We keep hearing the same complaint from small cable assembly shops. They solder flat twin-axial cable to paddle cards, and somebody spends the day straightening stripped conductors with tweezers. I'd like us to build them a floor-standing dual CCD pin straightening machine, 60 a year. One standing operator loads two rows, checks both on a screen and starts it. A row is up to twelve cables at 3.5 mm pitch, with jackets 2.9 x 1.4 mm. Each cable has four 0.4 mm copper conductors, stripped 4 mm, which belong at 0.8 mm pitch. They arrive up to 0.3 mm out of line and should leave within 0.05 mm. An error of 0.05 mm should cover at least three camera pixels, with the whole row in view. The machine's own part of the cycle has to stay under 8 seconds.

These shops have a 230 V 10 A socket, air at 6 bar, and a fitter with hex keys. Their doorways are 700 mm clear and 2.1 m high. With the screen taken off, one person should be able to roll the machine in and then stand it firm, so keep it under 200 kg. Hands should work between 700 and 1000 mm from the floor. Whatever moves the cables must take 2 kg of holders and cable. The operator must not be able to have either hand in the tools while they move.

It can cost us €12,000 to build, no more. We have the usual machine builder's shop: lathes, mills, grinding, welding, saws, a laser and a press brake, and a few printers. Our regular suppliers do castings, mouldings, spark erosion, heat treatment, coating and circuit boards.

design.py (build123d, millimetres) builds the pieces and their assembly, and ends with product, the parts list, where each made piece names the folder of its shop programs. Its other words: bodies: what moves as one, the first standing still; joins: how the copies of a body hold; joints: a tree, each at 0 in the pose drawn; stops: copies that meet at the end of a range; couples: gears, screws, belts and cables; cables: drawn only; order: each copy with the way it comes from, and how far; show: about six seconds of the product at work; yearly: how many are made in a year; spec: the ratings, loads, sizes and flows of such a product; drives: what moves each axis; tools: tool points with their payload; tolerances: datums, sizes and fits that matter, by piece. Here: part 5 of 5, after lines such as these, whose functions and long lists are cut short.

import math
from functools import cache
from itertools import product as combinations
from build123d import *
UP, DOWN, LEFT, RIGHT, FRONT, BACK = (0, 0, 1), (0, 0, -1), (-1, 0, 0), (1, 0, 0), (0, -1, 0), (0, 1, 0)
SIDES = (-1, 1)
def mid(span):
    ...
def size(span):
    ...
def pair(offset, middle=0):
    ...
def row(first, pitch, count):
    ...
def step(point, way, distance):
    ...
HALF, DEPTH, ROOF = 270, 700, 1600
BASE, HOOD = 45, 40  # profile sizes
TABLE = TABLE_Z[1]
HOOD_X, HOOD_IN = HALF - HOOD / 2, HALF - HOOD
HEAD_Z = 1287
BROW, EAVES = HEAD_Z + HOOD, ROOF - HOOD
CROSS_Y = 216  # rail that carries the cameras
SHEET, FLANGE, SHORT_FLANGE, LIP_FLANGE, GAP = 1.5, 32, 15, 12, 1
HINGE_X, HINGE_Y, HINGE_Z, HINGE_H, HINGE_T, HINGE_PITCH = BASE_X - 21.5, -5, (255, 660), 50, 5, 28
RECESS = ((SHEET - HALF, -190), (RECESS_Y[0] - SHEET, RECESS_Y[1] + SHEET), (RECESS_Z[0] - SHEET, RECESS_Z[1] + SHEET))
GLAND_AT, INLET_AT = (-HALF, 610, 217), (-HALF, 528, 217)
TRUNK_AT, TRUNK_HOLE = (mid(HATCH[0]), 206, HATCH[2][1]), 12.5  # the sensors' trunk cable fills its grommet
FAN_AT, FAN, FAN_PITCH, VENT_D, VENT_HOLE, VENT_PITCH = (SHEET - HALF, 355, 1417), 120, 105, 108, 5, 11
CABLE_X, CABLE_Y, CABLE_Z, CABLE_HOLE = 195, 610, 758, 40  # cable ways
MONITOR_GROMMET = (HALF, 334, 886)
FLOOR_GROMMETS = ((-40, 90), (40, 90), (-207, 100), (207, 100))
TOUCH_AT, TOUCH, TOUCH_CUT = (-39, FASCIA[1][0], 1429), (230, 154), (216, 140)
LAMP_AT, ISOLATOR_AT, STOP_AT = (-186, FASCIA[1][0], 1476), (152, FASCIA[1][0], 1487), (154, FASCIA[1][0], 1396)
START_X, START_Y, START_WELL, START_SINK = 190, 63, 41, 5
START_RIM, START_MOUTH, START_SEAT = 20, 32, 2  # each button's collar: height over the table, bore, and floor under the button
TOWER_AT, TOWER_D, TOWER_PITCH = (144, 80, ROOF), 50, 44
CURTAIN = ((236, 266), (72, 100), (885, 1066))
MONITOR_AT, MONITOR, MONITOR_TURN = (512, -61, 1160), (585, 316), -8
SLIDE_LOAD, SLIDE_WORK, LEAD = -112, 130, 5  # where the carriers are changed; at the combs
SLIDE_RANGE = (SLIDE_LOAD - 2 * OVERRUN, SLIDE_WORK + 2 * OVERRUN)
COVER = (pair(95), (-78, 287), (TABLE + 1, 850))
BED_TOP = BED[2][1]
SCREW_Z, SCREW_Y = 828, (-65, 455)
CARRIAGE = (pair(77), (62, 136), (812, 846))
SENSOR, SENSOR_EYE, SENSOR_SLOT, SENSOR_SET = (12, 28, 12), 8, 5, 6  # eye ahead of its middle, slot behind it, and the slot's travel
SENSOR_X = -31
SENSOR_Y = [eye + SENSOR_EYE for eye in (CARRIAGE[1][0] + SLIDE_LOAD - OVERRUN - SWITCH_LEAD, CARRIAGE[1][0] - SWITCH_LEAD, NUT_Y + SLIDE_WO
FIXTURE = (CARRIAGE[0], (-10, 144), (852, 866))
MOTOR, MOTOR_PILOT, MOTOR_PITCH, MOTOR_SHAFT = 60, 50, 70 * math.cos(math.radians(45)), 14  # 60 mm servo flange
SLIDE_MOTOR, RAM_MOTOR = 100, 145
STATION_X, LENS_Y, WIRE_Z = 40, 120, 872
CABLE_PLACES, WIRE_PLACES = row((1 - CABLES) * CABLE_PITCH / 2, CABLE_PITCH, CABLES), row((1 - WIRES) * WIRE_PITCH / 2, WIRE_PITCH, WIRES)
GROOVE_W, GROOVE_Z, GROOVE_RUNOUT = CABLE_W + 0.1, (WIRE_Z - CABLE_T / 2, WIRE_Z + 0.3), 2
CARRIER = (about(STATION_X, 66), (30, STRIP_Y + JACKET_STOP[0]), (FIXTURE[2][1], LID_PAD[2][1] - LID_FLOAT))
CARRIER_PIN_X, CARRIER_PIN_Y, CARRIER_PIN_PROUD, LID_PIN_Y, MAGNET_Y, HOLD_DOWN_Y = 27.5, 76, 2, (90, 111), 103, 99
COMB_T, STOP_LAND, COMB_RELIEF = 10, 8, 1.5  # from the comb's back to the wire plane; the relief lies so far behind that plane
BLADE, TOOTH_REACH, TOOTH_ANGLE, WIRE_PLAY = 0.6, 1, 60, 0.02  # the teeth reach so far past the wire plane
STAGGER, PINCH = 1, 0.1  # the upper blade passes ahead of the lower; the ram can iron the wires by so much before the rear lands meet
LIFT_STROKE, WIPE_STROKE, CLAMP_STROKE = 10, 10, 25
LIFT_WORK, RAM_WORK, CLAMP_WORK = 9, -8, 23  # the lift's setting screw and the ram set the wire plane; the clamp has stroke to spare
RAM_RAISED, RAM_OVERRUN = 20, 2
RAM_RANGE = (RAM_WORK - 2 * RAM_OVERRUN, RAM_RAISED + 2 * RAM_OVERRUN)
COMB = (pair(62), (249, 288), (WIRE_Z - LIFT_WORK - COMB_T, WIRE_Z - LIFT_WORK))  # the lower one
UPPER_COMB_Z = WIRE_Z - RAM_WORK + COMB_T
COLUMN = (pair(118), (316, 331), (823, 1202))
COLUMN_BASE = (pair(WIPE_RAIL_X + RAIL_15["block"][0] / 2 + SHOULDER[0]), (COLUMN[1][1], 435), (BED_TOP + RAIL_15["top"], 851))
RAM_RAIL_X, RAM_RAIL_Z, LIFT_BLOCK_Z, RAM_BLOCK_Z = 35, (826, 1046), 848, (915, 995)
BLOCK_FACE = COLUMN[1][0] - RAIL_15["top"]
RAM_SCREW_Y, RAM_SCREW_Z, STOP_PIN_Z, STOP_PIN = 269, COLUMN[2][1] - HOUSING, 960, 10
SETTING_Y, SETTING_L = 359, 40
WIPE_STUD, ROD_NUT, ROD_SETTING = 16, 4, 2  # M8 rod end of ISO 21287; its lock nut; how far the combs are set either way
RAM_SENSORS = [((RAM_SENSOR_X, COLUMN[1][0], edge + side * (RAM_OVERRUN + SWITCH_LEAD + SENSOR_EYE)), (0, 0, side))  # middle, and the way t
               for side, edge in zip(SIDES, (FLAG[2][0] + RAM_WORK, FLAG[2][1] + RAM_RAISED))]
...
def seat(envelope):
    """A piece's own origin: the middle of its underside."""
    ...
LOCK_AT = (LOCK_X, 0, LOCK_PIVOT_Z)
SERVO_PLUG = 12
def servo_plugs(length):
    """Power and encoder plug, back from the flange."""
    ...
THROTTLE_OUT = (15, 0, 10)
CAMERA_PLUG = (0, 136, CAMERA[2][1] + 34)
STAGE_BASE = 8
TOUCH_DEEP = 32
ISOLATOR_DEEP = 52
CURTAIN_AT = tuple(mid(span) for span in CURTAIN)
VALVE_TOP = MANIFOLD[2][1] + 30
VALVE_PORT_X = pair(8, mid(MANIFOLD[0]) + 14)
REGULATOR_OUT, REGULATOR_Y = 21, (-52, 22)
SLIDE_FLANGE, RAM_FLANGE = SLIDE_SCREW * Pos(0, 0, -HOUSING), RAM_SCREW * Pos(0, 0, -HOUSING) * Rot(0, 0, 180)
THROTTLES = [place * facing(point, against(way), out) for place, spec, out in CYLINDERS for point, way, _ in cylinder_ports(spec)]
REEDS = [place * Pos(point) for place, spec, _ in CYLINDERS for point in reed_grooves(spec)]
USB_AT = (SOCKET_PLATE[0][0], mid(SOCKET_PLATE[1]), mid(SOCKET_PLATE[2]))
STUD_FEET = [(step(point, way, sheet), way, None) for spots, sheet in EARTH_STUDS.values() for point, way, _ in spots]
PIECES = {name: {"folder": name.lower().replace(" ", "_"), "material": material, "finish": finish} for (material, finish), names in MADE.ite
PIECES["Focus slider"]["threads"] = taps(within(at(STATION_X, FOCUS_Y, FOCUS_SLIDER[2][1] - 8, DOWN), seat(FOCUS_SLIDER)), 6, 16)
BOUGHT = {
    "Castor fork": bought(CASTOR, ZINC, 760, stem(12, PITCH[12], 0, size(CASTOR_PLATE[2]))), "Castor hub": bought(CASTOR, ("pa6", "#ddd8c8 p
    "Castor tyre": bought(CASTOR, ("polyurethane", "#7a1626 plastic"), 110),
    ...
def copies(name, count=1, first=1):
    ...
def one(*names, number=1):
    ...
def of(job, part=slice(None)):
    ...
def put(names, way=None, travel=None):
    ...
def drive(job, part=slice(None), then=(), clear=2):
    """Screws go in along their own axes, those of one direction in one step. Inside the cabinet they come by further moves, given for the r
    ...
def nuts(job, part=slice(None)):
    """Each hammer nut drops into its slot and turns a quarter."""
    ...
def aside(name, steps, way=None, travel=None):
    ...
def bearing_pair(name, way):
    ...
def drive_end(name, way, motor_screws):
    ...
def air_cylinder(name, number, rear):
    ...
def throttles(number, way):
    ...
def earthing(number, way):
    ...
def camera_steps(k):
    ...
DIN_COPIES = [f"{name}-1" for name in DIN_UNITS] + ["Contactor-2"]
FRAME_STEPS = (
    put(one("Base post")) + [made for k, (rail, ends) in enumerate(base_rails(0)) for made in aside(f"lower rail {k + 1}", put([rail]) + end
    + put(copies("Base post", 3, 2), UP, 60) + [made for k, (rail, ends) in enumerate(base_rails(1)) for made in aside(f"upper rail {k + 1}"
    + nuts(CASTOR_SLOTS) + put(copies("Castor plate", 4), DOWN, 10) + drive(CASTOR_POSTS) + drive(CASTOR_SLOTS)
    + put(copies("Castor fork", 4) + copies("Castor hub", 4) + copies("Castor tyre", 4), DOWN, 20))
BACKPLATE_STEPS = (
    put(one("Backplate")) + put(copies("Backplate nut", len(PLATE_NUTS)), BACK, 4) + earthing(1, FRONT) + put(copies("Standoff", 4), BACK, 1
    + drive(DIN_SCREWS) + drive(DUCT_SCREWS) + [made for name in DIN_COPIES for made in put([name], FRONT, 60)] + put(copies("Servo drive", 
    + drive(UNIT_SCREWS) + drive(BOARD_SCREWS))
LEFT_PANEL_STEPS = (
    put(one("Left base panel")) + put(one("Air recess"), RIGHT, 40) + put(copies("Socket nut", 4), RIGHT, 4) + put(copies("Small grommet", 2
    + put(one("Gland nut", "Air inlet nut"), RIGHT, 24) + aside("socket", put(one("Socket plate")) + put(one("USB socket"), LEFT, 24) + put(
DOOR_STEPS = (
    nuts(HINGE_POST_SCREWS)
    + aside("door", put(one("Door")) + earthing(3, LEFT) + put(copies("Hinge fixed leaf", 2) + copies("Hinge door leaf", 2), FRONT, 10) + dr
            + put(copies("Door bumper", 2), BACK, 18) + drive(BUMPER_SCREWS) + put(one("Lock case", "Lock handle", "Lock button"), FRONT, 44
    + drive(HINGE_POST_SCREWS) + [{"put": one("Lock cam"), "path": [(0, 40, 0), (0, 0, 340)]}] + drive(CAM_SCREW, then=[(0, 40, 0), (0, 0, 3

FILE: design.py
CABINET_STEPS = (
    nuts(FLOOR_SCREWS) + nuts(BACKPLATE_SCREWS) + nuts(SIDE_SCREWS) + nuts(BLOCK_SCREWS, slice(14, 18)) + nuts(DOOR_STOP_SCREWS) + nuts(TABLE_SCREWS)
    + nuts(FRAME_EARTH) + put(["Large earth lug-2"], UP, 10) + drive(FRAME_EARTH) + put(copies("Panel block", 4, 15), BACK, 40) + drive(BLOCK_SCREWS, slice(14, 18), [(0, 60, 0)], 18)
    + put(one("Floor pan"), UP, 700) + drive(FLOOR_SCREWS) + aside("backplate", BACKPLATE_STEPS, UP, 680) + drive(BACKPLATE_SCREWS)
    + put(one("Door stop"), RIGHT, 20) + drive(DOOR_STOP_SCREWS) + aside("left base panel", LEFT_PANEL_STEPS, LEFT, 90) + put(one("Right base panel"), RIGHT, 40)
    + drive(SIDE_SCREWS, then=[(-80, 0, 0), (0, 0, 700)]) + put(one("Rear base panel"), BACK, 40) + drive(REAR_SCREWS) + DOOR_STEPS
    + aside("table", put(one("Table")) + put(copies("Mid post", 2) + copies("Rear post", 2) + copies("Upright", 2), UP, 10) + drive(POST_FEET) + drive(UPRIGHT_SCREWS)
            + put(copies("Table grommet", 2), UP, 18) + put(copies("Start collar", 2), UP, 10) + put(copies("Start button body", 2) + copies("Start button cap", 2), UP, 44 + START_RIM) + put(copies("Panel nut", 2, 3), DOWN, 34)
            + put(one("Large earth lug"), DOWN, 10) + drive(TABLE_EARTH), UP, 60)
    + drive(TABLE_SCREWS))
SCREW_STEPS = (  # the 608 is pressed on while the screw's drive end stands on the anvil; it then passes through the nut's seat in the carriage
    put(one("Slide ball screw", "Slide ball nut")) + put(one("End bearing inner ring", "End bearing outer ring"), FRONT, 14) + put(one("Circlip"), FRONT, 8))
SLIDE_STEPS = (
    put(one("Bed")) + put(copies("Datum pin", 5), UP, 14) + put(copies("Slide rail", 2) + copies("Wiping rail", 2) + copies("Slide sensor", 3), UP, 14) + drive(SLIDE_RAIL_SCREWS) + drive(WIPE_RAIL_SCREWS) + drive(SENSOR_SCREWS, slice(0, 3))
    + put(copies("Slide block", 4), FRONT, 220) + put(copies("Wiping block", 4), BACK, 200)
    + aside("carriage", put(one("Carriage")) + aside("slide screw", SCREW_STEPS, BACK, 220) + drive(SLIDE_NUT_SCREWS), UP, 40) + drive(CARRIAGE_SCREWS)
    + aside("slide bearings", put(one("Slide housing")) + bearing_pair("Slide", FRONT) + put(one("Bearing cap"), FRONT, 10) + drive(SLIDE_CAP_SCREWS), BACK, 100)
    + put(copies("Dowel", 2, 3), UP, 22) + drive(SLIDE_HOUSING_SCREWS) + drive_end("Slide", BACK, SLIDE_MOTOR_SCREWS)
    + aside("end plate", put(one("End plate")) + put(copies("Buffer", 2), BACK, 10), FRONT, 24) + put(copies("Dowel", 2), DOWN, 22) + drive(END_PLATE_SCREWS)
    + put(copies("Slide stop", 2), UP, 36) + drive(SLIDE_STOP_SCREWS) + put(copies("Buffer", 2, 3), FRONT, 10))
CARRIER_STEPS = [made for k in range(2) for made in aside(
    f"carrier {k + 1}", put(copies("Carrier", 1, k + 1)) + put(copies("Lid pin", 3, 3 * k + 1) + copies("Magnet", 2, 2 * k + 1), UP, 14) + put(copies("Hold-down magnet", 2, 2 * k + 5), DOWN, 6)
    + put(copies("Cable row", 1, k + 1), UP, 10) + aside(f"lid {k + 1}", put(copies("Carrier lid", 1, k + 1)) + put(copies("Lid pad", 1, k + 1), DOWN, 4), UP, 10), UP, 12)]
FIXTURE_STEPS = (
    put(one("Fixture cheek", "Left fixture cheek"), UP, 20) + drive(CHEEK_SCREWS)
    + aside("fixture", put(one("Fixture plate")) + put(copies("Carrier pin", 4) + copies("Hold-down magnet", 4), UP, 18), UP, 20) + drive(FIXTURE_SCREWS)
    + put(one("Slide cover"), FRONT, size(COVER[1]) + 10) + drive(COVER_SCREWS))
COLUMN_STEPS = (
    put(one("Column base")) + put(copies("Column gusset", 2), UP, 10) + drive(GUSSET_SCREWS) + put(one("Column plate"), FRONT, 10) + put(copies("Dowel", 2, 17) + copies("Datum pin", 2, 6), FRONT, 26) + drive(COLUMN_SCREWS)
    + put(copies("Ram rail", 2) + copies("Ram sensor", 2), FRONT, 14) + drive(RAM_RAIL_SCREWS) + drive(SENSOR_SCREWS, slice(3, 5)) + put(copies("Ram block", 6), UP, 230) + put(one("Stop pin"), FRONT, 20)
    + aside("lift plate", put(one("Lift plate")) + put(copies("Dowel", 2, 13), FRONT, 10), FRONT, 20) + drive(LIFT_SCREWS) + put(one("Lift link"), BACK, 140) + drive(LINK_SCREWS)
    + aside("lift cylinder", air_cylinder("Lift", 1, DOWN) + throttles(1, BACK), BACK, 90) + drive(LIFT_CYLINDER_SCREWS) + drive(LIFT_ROD_SCREW)
    + put(one("Lift stop"), BACK, 90) + drive(LIFT_STOP_SCREWS) + aside("setting screw", put(of(SETTING_SCREW)) + put(one("Lift setting nut"), DOWN, SETTING_L), UP, SETTING_L)
    + aside("ram", put(one("Ram plate")) + put(copies("Dowel", 2, 15), FRONT, 10) + put(one("Nut bracket"), FRONT, 10) + drive(BRACKET_SCREWS), FRONT, 20) + drive(RAM_SCREWS)
    + put(one("Ram ball screw", "Ram ball nut"), UP, 220) + drive(RAM_NUT_SCREWS)
    + aside("ram bearings", put(one("Ram housing")) + bearing_pair("Ram", DOWN) + put(["Bearing cap-2"], DOWN, 10) + drive(RAM_CAP_SCREWS), UP, 100)
    + put(copies("Dowel", 2, 5), BACK, 26) + drive(RAM_HOUSING_SCREWS) + drive_end("Ram", UP, RAM_MOTOR_SCREWS)
    + [made for k, (name, way) in enumerate((("lower comb", UP), ("upper comb", DOWN))) for made in aside(
        name, put(copies("Comb holder", 1, k + 1)) + put(copies("Dowel", 2, 7 + 2 * k), way, 14) + put(copies("Comb", 1, k + 1), way, 12) + drive(COMB_SCREWS, slice(2 * k, 2 * k + 2))
        + put(copies("Guide pin", 1, k + 1), way, 12), FRONT, 50)]
    + drive(HOLDER_SCREWS))
CLAMP_STEPS = (
    put(one("Bridge")) + put(copies("Guide bush", 2), UP, 20) + aside("clamp cylinder", air_cylinder("Clamp", 3, UP), UP, 10) + drive(CLAMP_CYLINDER_SCREWS)
    + put(one("Clamp spacer"), DOWN, 10)
    + aside("clamp yoke", put(one("Clamp yoke")) + put(copies("Clamp guide rod", 2), UP, 10) + drive(CLAMP_ROD_SCREWS), DOWN, 70) + drive(CLAMP_PISTON_SCREW))
MACHINE_STEPS = (
    aside("slide", SLIDE_STEPS, UP, 240) + drive(BED_SCREWS) + FIXTURE_STEPS + aside("column", COLUMN_STEPS, UP, 240) + drive(COLUMN_BASE_SCREWS)
    + aside("wiping cylinder", air_cylinder("Wiping", 2, BACK) + throttles(2, UP) + put(one("Wiping rod nut"), FRONT, WIPE_STUD), BACK, 30) + put(one("Cylinder bracket"), UP, 70) + drive(WIPE_CYLINDER_SCREWS) + drive(WIPE_BRACKET_SCREWS)
    + aside("bridge", CLAMP_STEPS + put(one("Clamp plate"), DOWN, 10) + drive(CLAMP_PLATE_SCREWS, clear=30) + throttles(3, LEFT)
            + aside("clamp bar", put(one("Clamp bar")) + put(copies("Dowel", 2, 11), FRONT, 16) + put(one("Clamp pad"), DOWN, 6), BACK, 10) + drive(CLAMP_BAR_SCREWS) + drive(BAR_EDGE_SCREWS), FRONT, 260)
    + drive(BRIDGE_SCREWS) + put(one("Valve manifold", "Sensor junction box", "Table hatch"), UP, 60) + drive(MANIFOLD_SCREWS) + drive(JUNCTION_SCREWS) + drive(HATCH_SCREWS)
    + put(one("Hatch grommet"), UP, 8))
FASCIA_STEPS = (
    put(one("Fascia")) + earthing(2, LEFT)
    + put(one("Power lamp body", "Power lamp lens"), FRONT, 44) + put(one("Panel nut"), BACK, 44)
    + put(one("Stop legend plate"), FRONT, 6) + put(one("Emergency stop body", "Emergency stop head"), FRONT, 20) + put(one("Emergency stop contacts"), BACK, 20)
    + put(one("Isolator body"), BACK, 10) + put(one("Isolator plate", "Isolator knob"), FRONT, 14) + drive(ISOLATOR_SCREWS))
HOOD_STEPS = (
    drive(MID_JOINTS) + put(copies("Head rail", 2), FRONT, 60) + aside("camera rail", put(one("Hood cross rail")) + drive(HOOD_JOINTS, slice(0, 2)), FRONT, 200)
    + aside("rear rail", put(["Hood cross rail-2"]) + drive(HOOD_JOINTS, slice(2, 4)), UP, 50)
    + [made for k in range(2) for made in aside(f"roof rail {k + 1}", put(copies("Roof rail", 1, k + 1)) + drive(ROOF_JOINTS, slice(k, k + 1)), UP, 50)] + put(copies("Post cap", 2), UP, 10)
    + nuts(GUIDE_SCREWS) + put(copies("Cable guide", 2), FRONT, 10) + drive(GUIDE_SCREWS) + put(copies("Guide grommet", 2), UP, 8)
    + nuts(BLOCK_SCREWS, slice(10, 14)) + put(copies("Panel block", 4, 11), FRONT, 40) + drive(BLOCK_SCREWS, slice(10, 14), [(0, -260, 0)], 18) + put(one("Window"), FRONT, 240)
    + put(copies("Window sleeve", 4), FRONT, 8) + drive(WINDOW_SCREWS)
    + nuts(HANGER_SCREWS) + aside("hanger", put(one("Camera hanger")) + put(copies("Stage base", 2) + copies("Stage table", 2), FRONT, 10) + drive(STAGE_SCREWS), FRONT, 200) + drive(HANGER_SCREWS)
    + camera_steps(0) + camera_steps(1)
    + aside("head front", put(copies("Head post", 2)) + drive(HEAD_JOINTS) + put(copies("Round rail", 2), RIGHT, 2 * HALF) + put(["Round cap-1", "Round cap-4"], LEFT, 10)
            + put(["Round cap-2", "Round cap-3"], RIGHT, 10), FRONT, 20)
    + nuts(BRACKETS) + put(copies("Corner bracket", 4), BACK, 20) + drive(BRACKETS, then=[(-40, 40, 0), (0, 0, 320)]) + nuts(HEAD_FLOOR_SCREWS) + nuts(FASCIA_SCREWS)
    + aside("head floor", put(one("Head floor")) + put(copies("Small grommet", 4), UP, 8) + put(one("Light bar"), DOWN, 6) + drive(LIGHT_SCREWS), UP, 40) + drive(HEAD_FLOOR_SCREWS)
    + aside("fascia", FASCIA_STEPS, FRONT, 70) + drive(FASCIA_SCREWS) + put(one("Touch panel case", "Touch panel bezel", "Touch panel screen"), FRONT, 40)
    + nuts(ROOF_SCREWS) + nuts(REAR_HOOD_SCREWS) + nuts(GUARD_SCREWS) + nuts(GUARD_TOPS) + nuts(ARM_SCREWS)
    + aside("roof", put(one("Roof panel")) + put(one("Tower foot", "Tower green tier", "Tower amber tier", "Tower red tier"), UP, 10) + drive(TOWER_SCREWS), UP, 40) + drive(ROOF_SCREWS, then=[(0, 0, -60), (120, 0, 0)])
    + put(one("Rear hood panel"), BACK, 40) + drive(REAR_HOOD_SCREWS, then=[(0, -60, 0), (120, 0, 0)])
    + aside("left guard", put(one("Left guard")) + put(["Tie saddle-4"], RIGHT, 40) + drive(SADDLE_SCREWS, slice(3, 4)), LEFT, 40) + put(one("Right guard"), RIGHT, 40)
    + drive(GUARD_SCREWS, then=[(-60, 0, 0), (0, -240, 0)]) + drive(GUARD_FEET, then=[(-60, 0, 0), (0, -240, 0)], clear=12 + START_RIM) + drive(GUARD_TOPS, then=[(-60, 0, 0), (0, -240, 0)])
    + [{"put": one("Light curtain case", "Light curtain ends", number=k + 1), "path": [(-60 * side, 0, 0), (0, -240, 0)]} for k, side in enumerate(SIDES)] + drive(CURTAIN_SCREWS)
    + nuts(BLOCK_SCREWS, slice(0, 10)) + nuts(BLOCK_SCREWS, slice(18, 20)) + put(copies("Panel block", 5) + ["Panel block-19"], LEFT, 40) + put(copies("Panel block", 5, 6) + ["Panel block-20"], RIGHT, 40)
    + drive(BLOCK_SCREWS, slice(0, 10), [(60, 0, 0)], 18) + drive(BLOCK_SCREWS, slice(18, 20), [(60, 0, 0)], 18)
    + aside("left hood panel", put(one("Left hood panel")) + put(one("Fan") + copies("Tie saddle", 3), RIGHT, 10) + drive(FAN_SCREWS) + drive(SADDLE_SCREWS, slice(0, 3)), LEFT, 40)
    + aside("right hood panel", put(one("Right hood panel")) + put(one("Monitor grommet"), RIGHT, 8), RIGHT, 40) + drive(HOOD_PANEL_SCREWS)
    + [made for name, (_, spots) in STRIPS.items() for copy, (_, _, out) in zip(copies(name, len(spots)), spots) for made in put([copy], out, 8)]
    + put(one("Monitor arm"), RIGHT, 10) + drive(ARM_SCREWS) + put(one("Monitor case", "Monitor screen"), FRONT, 20) + drive(VESA_SCREWS))


# ---------------------------------------------------------------- cables and tubes
POWER, SIGNAL, SERVO, ENCODER, DATA, EARTH, TUBE = "black rubber", "grey plastic", "orange plastic", "green plastic", "white plastic", "#9acd32 plastic", "#1e3cdc plastic"
BEND = 3.6  # bend radius, in diameters
DUCT_Y, UPPER, LOWER, UNDER = PLATE_Y - 30, *DUCT_Z, 190  # the ducts' middle, and the three levels on which cables cross the backplate
LANES = [(u, v) for v in row(-10.5, 7, 4) for u in row(-10.5, 7, 4) if abs(u) + abs(v) < 20]  # twelve places side by side in a cable way
VALVE_PORT_Z = VALVE_TOP + 12
BOARD_PLUGS = {"supply": (24, 29), "signals": (-16, 29), "valves": (-16, -29), "brake": (24, -29)}


class Sweep(tuple):
    """A corner where a cable hangs free, and bends as widely as its runs allow."""


def lead(d, finish, *corners):
    """A cable along straight runs with round bends. A corner lies on the frame, or on the body that it names."""
    bodies, points = [corner[3] if len(corner) > 3 else "frame" for corner in corners], [Vector(corner[:3]) for corner in corners]
    ways = [(b - a).normalized() for a, b in zip(points, points[1:])]
    through = [(bodies[0], points[0], ways[0])]
    for k, (body, point, before, after) in enumerate(zip(bodies[1:], points[1:], ways, ways[1:])):
        back = BEND * d * math.tan(math.radians(before.get_angle(after)) / 2)
        if isinstance(corners[k + 1], Sweep):
            back = max(back, 0.45 * min((point - points[k]).length, (points[k + 2] - point).length))
        through += [(body, point - before * back, before), (body, point + after * back, after)][back < 0.1:]
    through.append((bodies[-1], points[-1], ways[-1]))
    return {"d": d, "finish": finish, "through": [[body, [round(v, 1) for v in point], [round(v, 3) for v in way]] for body, point, way in through]}


def port(name, x, level):
    """Where a unit on the backplate is wired from a level: x, the height of its face, and that level."""
    if name in DIN_UNITS:
        middle, high = DIN_Z[DIN_UNITS[name][0]], DIN_UNITS[name][3]
    else:
        middle, high = DRIVE_Z, DRIVE[2]
    return x, middle + math.copysign(high / 2, level - middle), level


def top_port(name, slots=0):
    """A unit of the top row is wired through the duct's nearest slot, or so many further to the right."""
    return port(name, DUCT_PITCH * (round(DIN_UNITS[name][1] / DUCT_PITCH) + slots), UPPER)


def board_port(name):
    x, y = BOARD_PLUGS[name]
    return BOARD_AT[0] + x, BOARD_AT[2] + y + math.copysign(5, y), LOWER if y > 0 else UNDER


def link(d, finish, depth, start, end):
    """From unit to unit through the ducts, so far behind their middle; a change of level goes by the right-hand duct."""
    y = DUCT_Y + depth
    between = [(CABLE_X, y, start[2]), (CABLE_X, y, end[2])] if start[2] != end[2] else []
    run = [(start[0], y, start[2]), *between, (end[0], y, end[2])] if between or start[0] != end[0] else []
    return lead(d, finish, (start[0], y, start[1]), *run, (end[0], y, end[1]))


def to_duct(side, lane, start, z):
    """From a unit to a side duct, and along that to a height."""
    u, v = LANES[lane]
    x, y, level = side * CABLE_X + u, DUCT_Y + v, start[2] + u / 7
    return [(start[0], y, start[1]), (start[0], y, level), (x, y, level), (x, y, z)]


def riser(side, lane, z):
    u, v = LANES[lane]
    return side * CABLE_X + u, CABLE_Y + v, z


def to_hood(side, lane, start, z):
    """On through the backplate's and the table's grommets, and up to a height in the hood."""
    under = CABLE_Z - LANES[lane][1]
    return [*to_duct(side, lane, start, under), riser(side, lane, under), riser(side, lane, z)]


def to_head(side, lane, start, x, y, z):
    """On to a point in the head, coming from behind."""
    return [*to_hood(side, lane, start, z), (x, CROSS_Y + HOOD, z), (x, y, z)]


def to_junction(k):
    """Down onto the junction box's k-th top port."""
    x, y = JUNCTION[0][0] + 8 + 13 * (k % 3), mid(JUNCTION[1]) - 14 + 14 * (k // 3)
    return [(x, y, 880 + 4 * k), (x, y, JUNCTION[2][1])]


def round_upright(k):
    """From behind the column, round the left upright, to the junction box."""
    x, z = -UPRIGHT[0][1] - 8 - 3 * k, 930
    return [(x, UPRIGHT[1][1] + 15, z), (x, COLUMN[1][0], z), *to_junction(k)]


def spot(place, point=(0, 0, 0)):
    return tuple((place * Pos(point)).position)


def from_valve(k, z):
    x, y = VALVE_PORT_X[k % 2], VALVE_Y[k // 2]
    return [(x, y, VALVE_PORT_Z), (x, y, z)]


def camera_lead(k, x):
    y, z, hole, body = CAMERA_PLUG[1], CAMERA_PLUG[2], FLOOR_GROMMETS[k][1], f"{CAMERA_SIDES[k]} camera"
    return lead(5, DATA, *to_head(-1, 10 + k, port("Vision computer", -140 + 40 * k, UNDER), x, hole, 1360), (x, hole, HEAD_Z + 18), (x, y, z + 32, body), (x, y, z, body))


def curtain_lead(side, lane, x):
    top, (hole_x, y) = CURTAIN[2][1], FLOOR_GROMMETS[-1]
    return lead(5, POWER, *to_head(side, lane, port("Terminal blocks", x, UPPER), side * hole_x, y, 1372), (side * hole_x, y, HEAD_Z + 16), Sweep((side * 232, y - 8, HEAD_Z - 20)),
                Sweep((side * 226, y - 10, top + 90)), (side * CURTAIN_AT[0], CURTAIN_AT[1], top + 8), (side * CURTAIN_AT[0], CURTAIN_AT[1], top))


def button_lead(side, lane):
    run = to_duct(side, lane, top_port("Two-hand relay"), 700)
    return lead(4, SIGNAL, *run, (side * START_X, START_Y, 700), (side * START_X, START_Y, TABLE - 40))


def sensor_lead(k, y):
    z, back, lane = BED_TOP + 1.5 + 2.7 * (2 - k), y + SENSOR[1] / 2, SENSOR_X - 8
    run = [(SENSOR_X, back + 8, z), (lane, back + 26, z), (lane, 298, z)] if k < 2 else [(SENSOR_X, 298, z)]
    return lead(2.5, POWER, (SENSOR_X, back, z), *run, (JUNCTION[0][1], 298, z))


def monitor_lead(lane, start, z):
    (x, y, hole), back = MONITOR_GROMMET, step(step(MONITOR_AT, MONITOR_TURNED, MONITOR_T), (-MONITOR_TURNED[1], MONITOR_TURNED[0], 0), 110)
    end, off = step(back, DOWN, 80 + z), step(step(back, DOWN, 80 + z), MONITOR_TURNED, 50)
    return lead(6, POWER, *to_hood(1, lane, start, 850), Sweep((150 + z, 500, TABLE + 4)), Sweep((150 + z, 390, TABLE + 4)), Sweep((205, 350 + z, TABLE + 22)),
                (x - 22, y + z, hole), (x + 44, y + z, hole), Sweep((x + 44, y + z, end[2])), off, end)


def lift_tube(k):
    (x, y, z), out, left = TUBE_HOLE, spot(THROTTLES[k], THROTTLE_OUT), -UPRIGHT[0][1] - 14 - 5 * k
    z += 4.2 * k - 2.1
    return lead(4, TUBE, *from_valve(k, 985), (left, UPRIGHT[1][1] + 15, 985), (left, 284, 985), (-100, 284, 985), (x, 284, z, "column"), (x, 424 + 5 * k, z, "column"),
                (-36, 424 + 5 * k, out[2] + 40, "column"), (-36, out[1], out[2], "column"), (*out, "column"))


CAMERA_SIDES = ("left", "right")
ISOLATOR_BACK, REGULATOR_X, BEHIND_RECESS = ISOLATOR_AT[1] + ISOLATOR_DEEP, REGULATOR_AT[0] - REGULATOR_OUT, RECESS[0][1] + 36
SLIDE_PLUGS = [spot(SLIDE_FLANGE, (9, MOTOR / 2 + SERVO_PLUG / 2, -back)) for back in servo_plugs(SLIDE_MOTOR)]
RAM_PLUGS = [spot(RAM_FLANGE, (0, MOTOR / 2 + SERVO_PLUG, -back)) for back in servo_plugs(RAM_MOTOR)]
TUBE_ENDS, REED_ENDS = [spot(place, THROTTLE_OUT) for place in THROTTLES], [spot(place) for place in REEDS]

PLATE_LUG, FASCIA_LUG, DOOR_LUG = [step(step(point, way, 2.5), UP, 16) for point, way, _ in STUD_FEET]
TABLE_LUG, FRAME_LUG = [step(step(point, way, -1.5), BACK, 16) for point, way, _ in TABLE_EARTH.spots + FRAME_EARTH.spots]
AIR_HOLE_Y = [point[1] for point, _, _ in AIR_HOLES]
LOW_SENSOR_END, HIGH_SENSOR_END = [step(step(point, out, SENSOR[1] / 2), FRONT, SENSOR[2] / 2) for point, out in RAM_SENSORS]
SADDLES = [step(point, way, SHEET + 11.2) for point, way, _ in SADDLE_SCREWS.spots]

# Supply rails
#   230 V AC 10 A: cord, isolator, breaker C10, mains filter; from there the 24 V supply, the drives' control supplies and, through both contactors in series, their power stages (2.8 A, 8.4 A peak).
#   24 V DC 6.3 A from the DIN rail supply, in three fused branches:
#     2 A (1.4 A drawn): the safety relay; through its contacts the contactor coils, the dump valve and the two-hand relay; through that one's the drives' STO inputs and the valve board;
#     2 A (1 A drawn): the controller with its sensors, touch panel and tower;
#     4 A (3 A drawn): the terminal blocks, for computer, cameras, monitor, curtain, fan and lights.
#   Earth: the cord's core goes by the isolator's terminal to the fascia's stud, and beside the switched cores down to the terminal blocks. From there backplate, table, frame
#     and door have a wire each; the screwed panels are bonded by their screws, on masked seats, and the hammer nuts' teeth.
# Drivers and inputs
#   Slide motor 200 W and its encoder: drive 1, orange and green lead. Ram motor 400 W and its encoder: drive 2, orange and green lead. Both drives take pulses from the controller.
#   Ram brake 0.3 A: valve board channel 4, black lead. Lift, wiping and clamp valves 0.1 A each: channels 1 to 3, one lead to the manifold.
#   Emergency stop: terminal blocks, then the safety relay in two channels, which drops contactors, air and the two-hand relay. The lit button on the fascia resets it, and starts nothing.
#   Start buttons: each by its own two channels to the two-hand relay (ISO 13851: pressed within 0.5 s, both let go between cycles). Light curtain: terminal blocks, then the same relay.
#     Only while both buttons are held and the curtain is clear does it feed both STO channels of each drive and the valve board, and tell the controller to run. Otherwise the drives
#     lose their torque within 20 ms whatever their DC links hold, the slide brakes dynamically, the ram's brake closes and clamp and lift open; the encoders stay powered and keep their places.
#   Three slide sensors (limit, home, limit), two ram sensors (lower limit; upper limit and home) and six reed switches: junction box, one trunk to the controller's inputs. Pressure switch: terminal blocks.
#   Cameras: USB 3 from the vision computer, which also feeds the monitor and the USB socket and reports to the controller. Touch panel and signal tower: controller.
#   Fan 0.2 A, light bar 0.2 A, the lit reset button and monitor 0.8 A: terminal blocks.
# Air, 6 bar: inlet, filter regulator with dump valve, manifold, a throttled tube to each cylinder port.
CABLE_RUNS = [
    lead(8, POWER, step(GLAND_AT, LEFT, 60), (BEHIND_RECESS, *GLAND_AT[1:]), (BEHIND_RECESS, CABLE_Y - 10, 520), riser(1, 0, 660), riser(1, 0, 1500),
         (ISOLATOR_AT[0] + 12, CROSS_Y, 1500), (ISOLATOR_AT[0] + 12, ISOLATOR_BACK, 1500)),
    lead(7, POWER, *to_head(1, 1, top_port("Circuit breaker"), ISOLATOR_AT[0] - 12, ISOLATOR_BACK, 1474)),
    link(5, POWER, 2, top_port("Circuit breaker"), top_port("Mains filter")),
    link(5, POWER, 12, top_port("Mains filter"), top_port("Power supply", 1)),
    link(6, POWER, -14, top_port("Mains filter"), top_port("Contactor")),
    link(5, POWER, 2, top_port("Contactor"), top_port("Contactor", -2)),
    link(6, POWER, 16, top_port("Contactor", -2), port("Servo drive", DRIVE_X[1], LOWER)),
    link(6, POWER, -15, port("Servo drive", DRIVE_X[1], LOWER), port("Servo drive", DRIVE_X[0], LOWER)),
    *[link(4, POWER, depth, top_port("Mains filter"), port("Servo drive", x, LOWER)) for x, depth in zip(DRIVE_X, (13, -21))],  # control supplies
    link(5, SIGNAL, -6, top_port("Power supply"), top_port("Fuse terminals", 1)),
    link(4, SIGNAL, 8, top_port("Fuse terminals", 1), top_port("Safety relay")),
    link(4, SIGNAL, -16, top_port("Fuse terminals"), port("Controller", -140, UPPER)),
    link(5, SIGNAL, 12, top_port("Fuse terminals"), port("Terminal blocks", 20, UPPER)),
    link(4, SIGNAL, -14, top_port("Safety relay"), top_port("Contactor", -2)),
    link(4, SIGNAL, 17, top_port("Safety relay"), top_port("Contactor")),
    link(6, SIGNAL, -1, top_port("Safety relay"), port("Terminal blocks", 40, UPPER)),
    link(4, SIGNAL, 3, top_port("Safety relay"), top_port("Two-hand relay")),
    link(5, SIGNAL, 21, top_port("Two-hand relay"), port("Terminal blocks", 20, UPPER)),  # the curtain's outputs, and the valve board's supply
    link(4, SIGNAL, -16, top_port("Two-hand relay"), port("Controller", -100, UPPER)),
    *[link(4, SIGNAL, depth, top_port("Two-hand relay"), port("Servo drive", x, LOWER)) for x, depth in zip(DRIVE_X, (11, -9))],  # safe torque off
    link(6, SIGNAL, -14, port("Controller", -40, LOWER), port("Terminal blocks", 20, LOWER)),
    link(6, SIGNAL, -2, port("Controller", -60, LOWER), port("Servo drive", DRIVE_X[0], LOWER)),
    link(6, SIGNAL, 6, port("Controller", -80, LOWER), port("Servo drive", DRIVE_X[1], LOWER)),
    link(5, DATA, -10, port("Controller", COMPUTER_X, LOWER), port("Vision computer", COMPUTER_X, LOWER)),
    link(4, SIGNAL, 10, port("Terminal blocks", 40, LOWER), port("Vision computer", -100, LOWER)),
    link(5, SIGNAL, 16, port("Controller", -20, LOWER), board_port("signals")),
    link(4, SIGNAL, 16, port("Terminal blocks", 20, LOWER), board_port("supply")),  # the two-hand relay's switched 24 V
    lead(3, EARTH, (ISOLATOR_AT[0] + 20, ISOLATOR_BACK, 1500), (ISOLATOR_AT[0] + 20, ISOLATOR_BACK + 16, 1500), (HOOD_IN - 30, ISOLATOR_BACK + 16, 1510), step(FASCIA_LUG, UP, 34), FASCIA_LUG),
    link(3, EARTH, 8, port("Circuit breaker", 143, UPPER), port("Terminal blocks", 143, UPPER)),
    lead(3, EARTH, *to_duct(1, 11, port("Terminal blocks", 140, LOWER), 370), step(PLATE_LUG, UP, 20), PLATE_LUG),
    lead(3, EARTH, *to_duct(1, 10, port("Terminal blocks", 140, UPPER), 750), step(TABLE_LUG, BACK, 30), TABLE_LUG),
    lead(3, EARTH, *to_duct(1, 9, port("Terminal blocks", 143, LOWER), 220), step(FRAME_LUG, BACK, 30), FRAME_LUG),
    lead(3, EARTH, *to_duct(1, 8, port("Terminal blocks", 123, LOWER), 280), Sweep((190, 110, 280)), Sweep((190, 60, 400)), (*step(DOOR_LUG, UP, 40), "door"), (*DOOR_LUG, "door")),

    *[lead(6, finish, *to_hood(1, 2 + 8 * k, port("Servo drive", DRIVE_X[0] + 12 * k - 6, UNDER), z), (60, y, z), (x, y, z)) for k, (finish, (x, y, z)) in enumerate(zip((SERVO, ENCODER), SLIDE_PLUGS))],
    *[lead(d, finish, *to_hood(1, lane, start, z + 40), Sweep((x + 60, 480, z + 70)), (x + u, y + 50, z, "column"), (x + u, y, z, "column")) for d, finish, lane, start, (x, y, z), u in (
        (6, SERVO, 3, port("Servo drive", DRIVE_X[1] - 6, UNDER), RAM_PLUGS[0], -3), (6, ENCODER, 4, port("Servo drive", DRIVE_X[1] + 6, UNDER), RAM_PLUGS[1], 0), (4, POWER, 11, board_port("brake"), RAM_PLUGS[0], 5))],
    monitor_lead(6, port("Vision computer", -80, UNDER), -4),
    monitor_lead(7, port("Terminal blocks", 120, LOWER), 4),
    lead(5, SIGNAL, *to_head(1, 5, port("Terminal blocks", 100, UPPER), STOP_AT[0], STOP_AT[1] + SHEET + 44, STOP_AT[2])),
    lead(5, SIGNAL, *to_head(1, 8, port("Controller", -40, UPPER), *TOWER_AT[:2], 1540), TOWER_AT),
    curtain_lead(1, 9, 120),
    curtain_lead(-1, 2, 60),
    button_lead(1, 4),
    button_lead(-1, 9),

    lead(6, SIGNAL, *to_head(-1, 3, port("Controller", -140, UPPER), -120, TOUCH_AT[1] + TOUCH_DEEP, 1400)),
    lead(4, SIGNAL, *to_head(-1, 4, port("Terminal blocks", 80, UPPER), LAMP_AT[0], LAMP_AT[1] + 40, LAMP_AT[2])),
    lead(4, POWER, *to_hood(-1, 6, port("Terminal blocks", 80, LOWER), 880), (-238, 570, SADDLES[2][2]), (SADDLES[2][0], 440, SADDLES[2][2]), SADDLES[2], SADDLES[0], (*SADDLES[1][:2], FAN_AT[2] - FAN / 2)),
    lead(4, DATA, *to_head(-1, 7, port("Terminal blocks", 120, LOWER), -202, 104, 1390), (-202, 104, HEAD_Z + 6), (-110, 104, BROW - 7), (-110, LIGHT_AT[1] + 8, BROW - 7)),
    *[camera_lead(k, x) for k, x in enumerate(pair(STATION_X))],
    lead(4, POWER, (COMPUTER_X - COMPUTER[0] / 2, DUCT_Y, 340), (-215, DUCT_Y, 340), (-215, USB_AT[1], 340), (-215, *USB_AT[1:]), step(USB_AT, RIGHT, 22)),
    lead(5, SIGNAL, *to_hood(-1, 8, board_port("valves"), 845), (riser(-1, 8, 0)[0], VALVE_Y[-1] + 9, 845)),
    lead(4, SIGNAL, *to_duct(-1, 5, port("Terminal blocks", 100, LOWER), CABLE_Z + 3), (BEHIND_RECESS - 30, 370, CABLE_Z + 3), (BEHIND_RECESS, AIR_HOLE_Y[0], 600), (BEHIND_RECESS, AIR_HOLE_Y[0], REGULATOR_AT[2] + 6.5),
         (REGULATOR_X, AIR_HOLE_Y[0], REGULATOR_AT[2] + 6.5), (REGULATOR_X, AIR_HOLE_Y[0], REGULATOR_AT[2] + 44), (REGULATOR_X, REGULATOR_AT[1] - 50, REGULATOR_AT[2] + 44)),
    lead(6, POWER, *to_duct(-1, 1, port("Controller", -100, UPPER), 745), (*TRUNK_AT[:2], 745), (*TRUNK_AT[:2], 832), (JUNCTION[0][0] + 10, JUNCTION[1][0], 832)),
    *[sensor_lead(k, y) for k, y in enumerate(SENSOR_Y)],
    lead(2.5, POWER, (*LOW_SENSOR_END, "column"), (*step(LOW_SENSOR_END, DOWN, 16), "column"), (-90, 304, LOW_SENSOR_END[2] - 16), Sweep((-92, 298, 908)), *to_junction(7)),
    lead(2.5, POWER, (*HIGH_SENSOR_END, "column"), (*step(HIGH_SENSOR_END, UP, 16), "column"), Sweep((-110, 304, HIGH_SENSOR_END[2] + 16)), *to_junction(8)),
    *[lead(3, POWER, (x, y, z + 20, "column"), (x, y, 940, "column"), (x, 430, 940, "column"), *round_upright(k)) for k, (x, y, z) in enumerate(REED_ENDS[:2])],
    *[lead(3, POWER, (x, y - 10, z), (x + 16 * side, y - 10, z), (x + 16 * side, y - 10, 915), *round_upright(k)) for k, side, (x, y, z) in zip((2, 3), SIDES[::-1], REED_ENDS[2:4])],
    *[lead(3, POWER, (x, y, z), (x, y, 1110), (-110, 240, 1110), (-130, 250, 960), *to_junction(k)) for k, (x, y, z) in zip((4, 5), REED_ENDS[4:])],

    lead(8, TUBE, (-HALF - 90, INLET_AT[1], INLET_AT[2] - 24), step(INLET_AT, LEFT, 40), (BEHIND_RECESS, *INLET_AT[1:]), (BEHIND_RECESS, AIR_HOLE_Y[1], REGULATOR_AT[2]), (REGULATOR_X, AIR_HOLE_Y[1], REGULATOR_AT[2]),
         (REGULATOR_X, REGULATOR_AT[1] + REGULATOR_Y[1], REGULATOR_AT[2])),
    lead(6, TUBE, (REGULATOR_X, REGULATOR_AT[1] + REGULATOR_Y[0], REGULATOR_AT[2]), (REGULATOR_X, AIR_HOLE_Y[0], REGULATOR_AT[2]), (BEHIND_RECESS + 12, AIR_HOLE_Y[0], REGULATOR_AT[2]),
         (BEHIND_RECESS + 12, AIR_HOLE_Y[0], 560), riser(-1, 1, 680), riser(-1, 1, 850), (-165, 560, TABLE + 12), (-165, MANIFOLD[1][1], TABLE + 12)),
    lift_tube(0),
    lift_tube(1),
    *[lead(4, TUBE, *from_valve(k, 910), (-135, y, 910), (-115, y, z), (x, y, z)) for k, (x, y, z) in zip((2, 3), TUBE_ENDS[2:4])],
    *[lead(4, TUBE, *from_valve(k, z + 16), (-110, 290, z + 16), (x, y, z + 16), (x, y, z)) for k, (x, y, z) in zip((4, 5), TUBE_ENDS[4:])],
]


# ---------------------------------------------------------------- product
BODIES = {
    "frame": [],
    "fixture": one("Carriage", "Slide ball nut", "Fixture plate") + copies("Slide block", 4) + copies("Lid pin", 6) + copies("Magnet", 4) + copies("Carrier pin", 4)
    + one("Fixture cheek", "Left fixture cheek") + copies("Hold-down magnet", 8) + [copy for name in ("Carrier", "Carrier lid", "Lid pad", "Cable row") for copy in copies(name, 2)]
    + of(CARRIAGE_SCREWS) + of(SLIDE_NUT_SCREWS) + of(CHEEK_SCREWS) + of(FIXTURE_SCREWS),
    "slide rotor": one("Slide ball screw", "End bearing inner ring", "Circlip", "Slide collar", "Slide lock nut", "Slide coupling", "Slide motor rotor") + copies("Slide bearing inner ring", 2),
    "column": one("Column base", "Column plate", "Stop pin", "Ram housing", "Ram motor stator", "Lift cylinder body", "Lift stop", "Lift setting nut", "Wiping cylinder rod", "Wiping rod nut") + copies("Wiping block", 4)
    + [copy for name in ("Column gusset", "Ram rail", "Ram bearing outer ring", "Throttle", "Reed switch", "Ram sensor") for copy in copies(name, 2)]
    + ["Bearing cap-2"] + of(SENSOR_SCREWS)[3:] + copies("Dowel", 2, 5) + copies("Dowel", 2, 17) + copies("Datum pin", 2, 6)
    + [copy for job in (COLUMN_BASE_SCREWS, COLUMN_SCREWS, GUSSET_SCREWS, RAM_RAIL_SCREWS, RAM_HOUSING_SCREWS, RAM_CAP_SCREWS, RAM_MOTOR_SCREWS, LIFT_CYLINDER_SCREWS, LIFT_STOP_SCREWS, SETTING_SCREW) for copy in of(job)],
    "ram": one("Ram plate", "Nut bracket", "Ram ball nut") + one("Comb", "Comb holder", "Guide pin", number=2) + copies("Ram block", 4, 3) + copies("Dowel", 2, 9) + copies("Dowel", 2, 15)
    + of(RAM_SCREWS) + of(BRACKET_SCREWS) + of(RAM_NUT_SCREWS) + of(HOLDER_SCREWS)[2:] + of(COMB_SCREWS)[2:],
    "ram rotor": one("Ram ball screw", "Ram collar", "Ram lock nut", "Ram coupling", "Ram motor rotor") + copies("Ram bearing inner ring", 2),
    "lift": one("Lift plate", "Lift link", "Lift cylinder rod", "Comb", "Comb holder", "Guide pin") + copies("Ram block", 2) + copies("Dowel", 2, 7) + copies("Dowel", 2, 13)
    + of(LIFT_SCREWS) + of(LINK_SCREWS) + of(LIFT_ROD_SCREW) + of(HOLDER_SCREWS)[:2] + of(COMB_SCREWS)[:2],
    "clamp": one("Clamp cylinder rod", "Clamp spacer", "Clamp yoke", "Clamp plate", "Clamp bar", "Clamp pad") + copies("Clamp guide rod", 2) + copies("Dowel", 2, 11)
    + of(CLAMP_ROD_SCREWS) + of(CLAMP_PISTON_SCREW) + of(CLAMP_PLATE_SCREWS) + of(CLAMP_BAR_SCREWS) + of(BAR_EDGE_SCREWS),
    "door": one("Door", "Lock case") + one("Earth stud", "Earth lug", "Earth nut", number=3) + copies("Hinge door leaf", 2) + copies("Hinge nut", 4) + copies("Door bumper", 2) + of(HINGE_DOOR_SCREWS) + of(BUMPER_SCREWS),
    "lock": one("Lock handle", "Lock button", "Lock cam") + of(CAM_SCREW),
}
JOINTS = [
    {"name": "slide", "type": "slide", "on": "frame", "moves": "fixture", "at": (0, mid(CARRIAGE[1]), SCREW_Z), "axis": BACK, "range": SLIDE_RANGE},
    {"name": "slide rotor", "type": "hinge", "on": "frame", "moves": "slide rotor", "at": (0, SCREW_Y[1], SCREW_Z), "axis": BACK},
    {"name": "wipe", "type": "slide", "on": "frame", "moves": "column", "at": seat(COLUMN_BASE), "axis": BACK, "range": (0, WIPE_STROKE)},
    {"name": "ram", "type": "slide", "on": "column", "moves": "ram", "at": (0, BLOCK_FACE, mid(RAM_BLOCK_Z)), "axis": UP, "range": RAM_RANGE},
    {"name": "ram rotor", "type": "hinge", "on": "column", "moves": "ram rotor", "at": (0, RAM_SCREW_Y, RAM_SCREW_Z), "axis": UP},
    {"name": "lift", "type": "slide", "on": "column", "moves": "lift", "at": (0, BLOCK_FACE, LIFT_BLOCK_Z), "axis": UP, "range": (0, LIFT_WORK)},
    {"name": "clamp", "type": "slide", "on": "frame", "moves": "clamp", "at": (0, CLAMP_Y, BRIDGE[2][0]), "axis": DOWN, "range": (0, CLAMP_STROKE)},
    {"name": "door", "type": "hinge", "on": "frame", "moves": "door", "at": (HINGE_X, HINGE_Y, HINGE_Z[0]), "axis": UP, "range": (0, 180), "after": {"lock": 90}},
    {"name": "lock", "type": "hinge", "on": "door", "moves": "lock", "at": LOCK_AT, "axis": BACK, "range": (0, 90), "holds_by": "hand"},  # the handle first swings out of its dish, which holds it
]
COUPLES = [
    {"follows": "slide rotor", "drive": "slide", "ratio": -360 / LEAD, "between": one("Slide ball screw", "Slide ball nut"), "unit": True},
    {"follows": "ram rotor", "drive": "ram", "ratio": -360 / LEAD, "between": one("Ram ball screw", "Ram ball nut"), "unit": True},
]
for k, (side, x) in enumerate(zip(CAMERA_SIDES, pair(STATION_X))):
    BODIES[f"{side} stage"] = one("Stage table", "Focus foot", "Focus yoke", number=k + 1) + copies("Focus rod", 2, 2 * k + 1) + of(FOCUS_FOOT_SCREWS)[2 * k:2 * k + 2] + of(FOCUS_ROD_SCREWS)[4 * k:4 * k + 4]
    BODIES[f"{side} camera"] = one("Focus slider", "Camera case", "Camera back", "Camera front", "Lens", number=k + 1) + of(CAMERA_SCREWS)[4 * k:4 * k + 4]
    BODIES[f"{side} focus screw"] = one("Focus screw", "Focus nut", number=k + 1)
    JOINTS += [
        {"name": f"{side} shift", "type": "slide", "on": "frame", "moves": f"{side} stage", "at": (x, HANGER[1][0] - STAGE_BASE, STAGE_Z), "axis": RIGHT, "range": pair(SHIFT),
         "holds_by": one("Stage base", "Stage table", number=k + 1)},
        {"name": f"{side} focus", "type": "slide", "on": f"{side} stage", "moves": f"{side} camera", "at": (x, FOCUS_Y, mid(FOCUS_SLIDER[2])), "axis": UP, "range": FOCUS_RANGE},
        {"name": f"{side} focus knob", "type": "hinge", "on": f"{side} stage", "moves": f"{side} focus screw", "at": (x, FOCUS_Y, FOCUS_YOKE[2][1]), "axis": DOWN,
         "range": [360 * end / PITCH[6] for end in FOCUS_RANGE]}]
    COUPLES.append({"follows": f"{side} focus", "drive": f"{side} focus knob", "ratio": PITCH[6] / 360, "between": one("Focus slider", "Focus screw", number=k + 1)})

DOWEL_SEATS = [host for host in ("Bed-1", "Bed-1", "Column plate-1", "Comb holder-1", "Comb holder-2", "Clamp bar-1", "Lift plate-1", "Ram plate-1", "Column plate-1") for _ in SIDES]
DATUM_SEATS = ["Bed-1"] * len(SLIDE_DATUM + WIPE_DATUM) + ["Column plate-1"] * len(RAM_DATUM)
STRIP_SEATS = (
    [f"Base post-{n}" for n in (1, 2, 3, 4, 1, 2, 4, 3, 3, 3)] + [f"Base cross rail-{n}" for n in (1, 3, 2, 4)] + [f"Base side rail-{n}" for n in (1, 3, 2, 4)]
    + 2 * copies("Rear post", 2) + one("Mid post") + copies("Mid post", 2) + 2 * copies("Head post", 2) + copies("Head rail", 2) + 2 * copies("Roof rail", 2) + 2 * ["Hood cross rail-2"])
JOINS = (
    [["Air recess-1", "Left base panel-1", "weld"], ["Clamp pad-1", "Clamp bar-1", "glue"], ["Stop pin-1", "Column plate-1", "press"]]
    + [["End bearing inner ring-1", "Slide ball screw-1", "press"]]  # a k5 journal, drawn at its nominal size
    + [["Touch panel case-1", "Fascia-1", "snap"], ["Lock case-1", "Door-1", "snap"]]  # each is drawn up from behind by the screw clamps that come with it
    + [["Monitor screen-1", "Monitor case-1", "glue"]] + [[face, "Touch panel case-1", "glue"] for face in one("Touch panel bezel", "Touch panel screen")]  # held as their makers hold them
    + [[*one("Start button cap", "Start button body", number=n), "press"] for n in (1, 2)]  # the cap rides on the button's own plunger
    + [[stud, f"{sheet}-1", "press"] for stud, sheet in zip(copies("Earth stud", 3), EARTH_STUDS)]
    + [[copy, "Backplate-1", "press"] for copy in copies("Backplate nut", len(PLATE_NUTS))] + [[copy, "Left base panel-1", "press"] for copy in copies("Socket nut", 4)]
    + [[pin, host, "press"] for name, hosts in (("Dowel", DOWEL_SEATS), ("Datum pin", DATUM_SEATS), ("Guide pin", copies("Comb", 2))) for pin, host in zip(copies(name, len(hosts)), hosts)]
    + [[strip, host, "snap"] for strip, host in zip([copy for name, (_, spots) in STRIPS.items() for copy in copies(name, len(spots))], STRIP_SEATS)]
    + [[cap, post, "press"] for cap, post in zip(copies("Post cap", 2), copies("Rear post", 2))]
    + [[cap, f"Round rail-{k // 2 + 1}", "press"] for k, cap in enumerate(copies("Round cap", 4))]
    + [[pin, "Fixture plate-1", "press"] for pin in copies("Carrier pin", 4)]
    + [[magnet, "Fixture plate-1", "glue"] for magnet in copies("Hold-down magnet", 4)]
    + [[copy, f"Carrier-{k + 1}", how] for k in range(2) for name, count, first, how in (("Lid pin", 3, 1, "press"), ("Magnet", 2, 1, "glue"), ("Hold-down magnet", 2, 5, "glue")) for copy in copies(name, count, first + k * count)]
    + [[upper, lower, "magnet"] for lower, upper in zip(copies("Hold-down magnet", 4), copies("Hold-down magnet", 4, 5))]
    + [join for n in (1, 2) for join in ([f"Lid pad-{n}", f"Carrier lid-{n}", "glue"], [f"Lid pad-{n}", f"Cable row-{n}", "rests"], [f"Cable row-{n}", f"Carrier-{n}", "rests"])]  # the magnets draw the lid down across its float
    + [[bush, "Bridge-1", "press"] for bush in copies("Guide bush", 2)] + [[post, "Backplate-1", "press"] for post in copies("Standoff", 4)]
    + [[f"{name} coupling-1", f"{name} {shaft}-1", "clamp"] for name in ("Slide", "Ram") for shaft in ("ball screw", "motor rotor")]
    + [[f"Reed switch-{2 * k + n}", f"{name} cylinder body-1", "press"] for k, name in enumerate(("Lift", "Wiping", "Clamp")) for n in (1, 2)]  # set along the groove and held by a screw of their own
    + [[copy, f"DIN rail-{DIN_UNITS[copy[:-2]][0] + 1}", "snap"] for copy in DIN_COPIES])


def close_faces(envelope, pins, faces, place):
    """A piece that seats on its underside and its pins, with faces that are held closer than the rest."""
    local = lambda point: [round(v, 2) for v in step(point, seat(envelope), -1)]
    return {"general": "ISO 2768-mK", "datums": [(0, 0, 0), *[local((x, y, envelope[2][0] + 1)) for (x, y, _), _, _ in pins]], "features": [{"at": local(point), "place": place} for point in faces]}


LAST_CABLE = STATION_X + CABLE_PLACES[-1]
TOLERANCES = {  # the comb's rear land, from which its slots are measured; floor and flank of the outermost groove, which stands for all
    "Comb": close_faces(COMB, COMB_PINS[:2], [(0, COMB[1][1] - STOP_LAND / 2, COMB[2][1] - PINCH / 2)], 0.02),
    "Carrier": close_faces(CARRIER, CARRIER_PINS[2:3], [(LAST_CABLE, CARRIER_PIN_Y, GROOVE_Z[0]), (LAST_CABLE - GROOVE_W / 2, CARRIER_PIN_Y, mid(GROOVE_Z))], 0.03)}
FORCE_PER_TORQUE = 2 * math.pi * 0.9 / (LEAD / 1000)

product = {
    "name": "Dual CCD conductor straightening machine",
    "yearly": 60,
    "pieces": PIECES | BOUGHT,
    "bodies": BODIES,
    "joins": JOINS,
    "joints": JOINTS,
    "stops": [{"joint": "slide", "at": end, "between": ["Carriage-1", buffer]} for end, buffer in zip(SLIDE_RANGE, ("Buffer-1", "Buffer-3"))]
    + [{"joint": "ram", "at": end, "between": one("Ram plate", "Stop pin")} for end in RAM_RANGE]
    + [{"joint": "lift", "at": LIFT_WORK, "between": one("Lift link") + of(SETTING_SCREW)}],
    "couples": COUPLES,
    "tolerances": TOLERANCES,
    "drives": [
        {"joint": "slide", "by": one("Slide motor stator", "Slide motor rotor"), "rated": round(0.64 * FORCE_PER_TORQUE, -1), "peak": round(1.91 * FORCE_PER_TORQUE, -1), "speed": 200},
        {"joint": "ram", "by": one("Ram motor stator", "Ram motor rotor"), "rated": math.floor(1.27 * FORCE_PER_TORQUE), "peak": math.floor(3.81 * FORCE_PER_TORQUE), "speed": 50, "brake": True},  # in the cycle its torque limit is set to 600 N
        {"joint": "lift", "by": one("Lift cylinder body", "Lift cylinder rod"), "rated": 150, "peak": 188, "speed": 30},
        {"joint": "wipe", "by": one("Wiping cylinder body", "Wiping cylinder rod"), "rated": 110, "peak": 141, "speed": 20},
        {"joint": "clamp", "by": one("Clamp cylinder body", "Clamp cylinder rod"), "rated": 100, "peak": 120, "speed": 50}],
    "tools": [{"on": "Fixture plate-1", "at": (0, mid(CARRIER[1]), FIXTURE[2][1]), "payload_kg": 2}],
    "cables": CABLE_RUNS,
    "order": FRAME_STEPS + CABINET_STEPS + MACHINE_STEPS + HOOD_STEPS + CARRIER_STEPS,
    "show": [
        {"move": {"slide": SLIDE_LOAD}, "seconds": 0.7}, {"move": {"slide": 0}, "seconds": 0.7}, {"light": True, "seconds": 0.3},
        {"move": {"slide": SLIDE_WORK, "ram": RAM_RAISED}, "seconds": 0.8}, {"move": {"clamp": CLAMP_WORK, "ram": RAM_WORK}, "seconds": 0.7}, {"move": {"lift": LIFT_WORK}, "seconds": 0.4},
        {"move": {"wipe": WIPE_STROKE}, "seconds": 0.6}, {"move": {"ram": 0, "lift": 0, "clamp": 0}, "seconds": 0.6}, {"move": {"slide": 0}, "seconds": 0.8}, {"move": {"wipe": 0}, "seconds": 0.5}],
    "spec": {"grams": 170000, "volts": 230, "watts": 1200,
             "loads": [{"on": "Comb-2", "newtons": 600, "way": UP, "at": (0, COMB[1][0] - STAGGER + BLADE / 2, UPPER_COMB_Z - COMB_T)}],  # a jam, at the ram's torque limit
             "flows": [{"of": "air", "bar": 6, "in": step(INLET_AT, LEFT, 18), "out": step(INLET_AT, RIGHT, 18), "bore": 5}]},  # from the inlet on, the air's tubes are among the cables
}
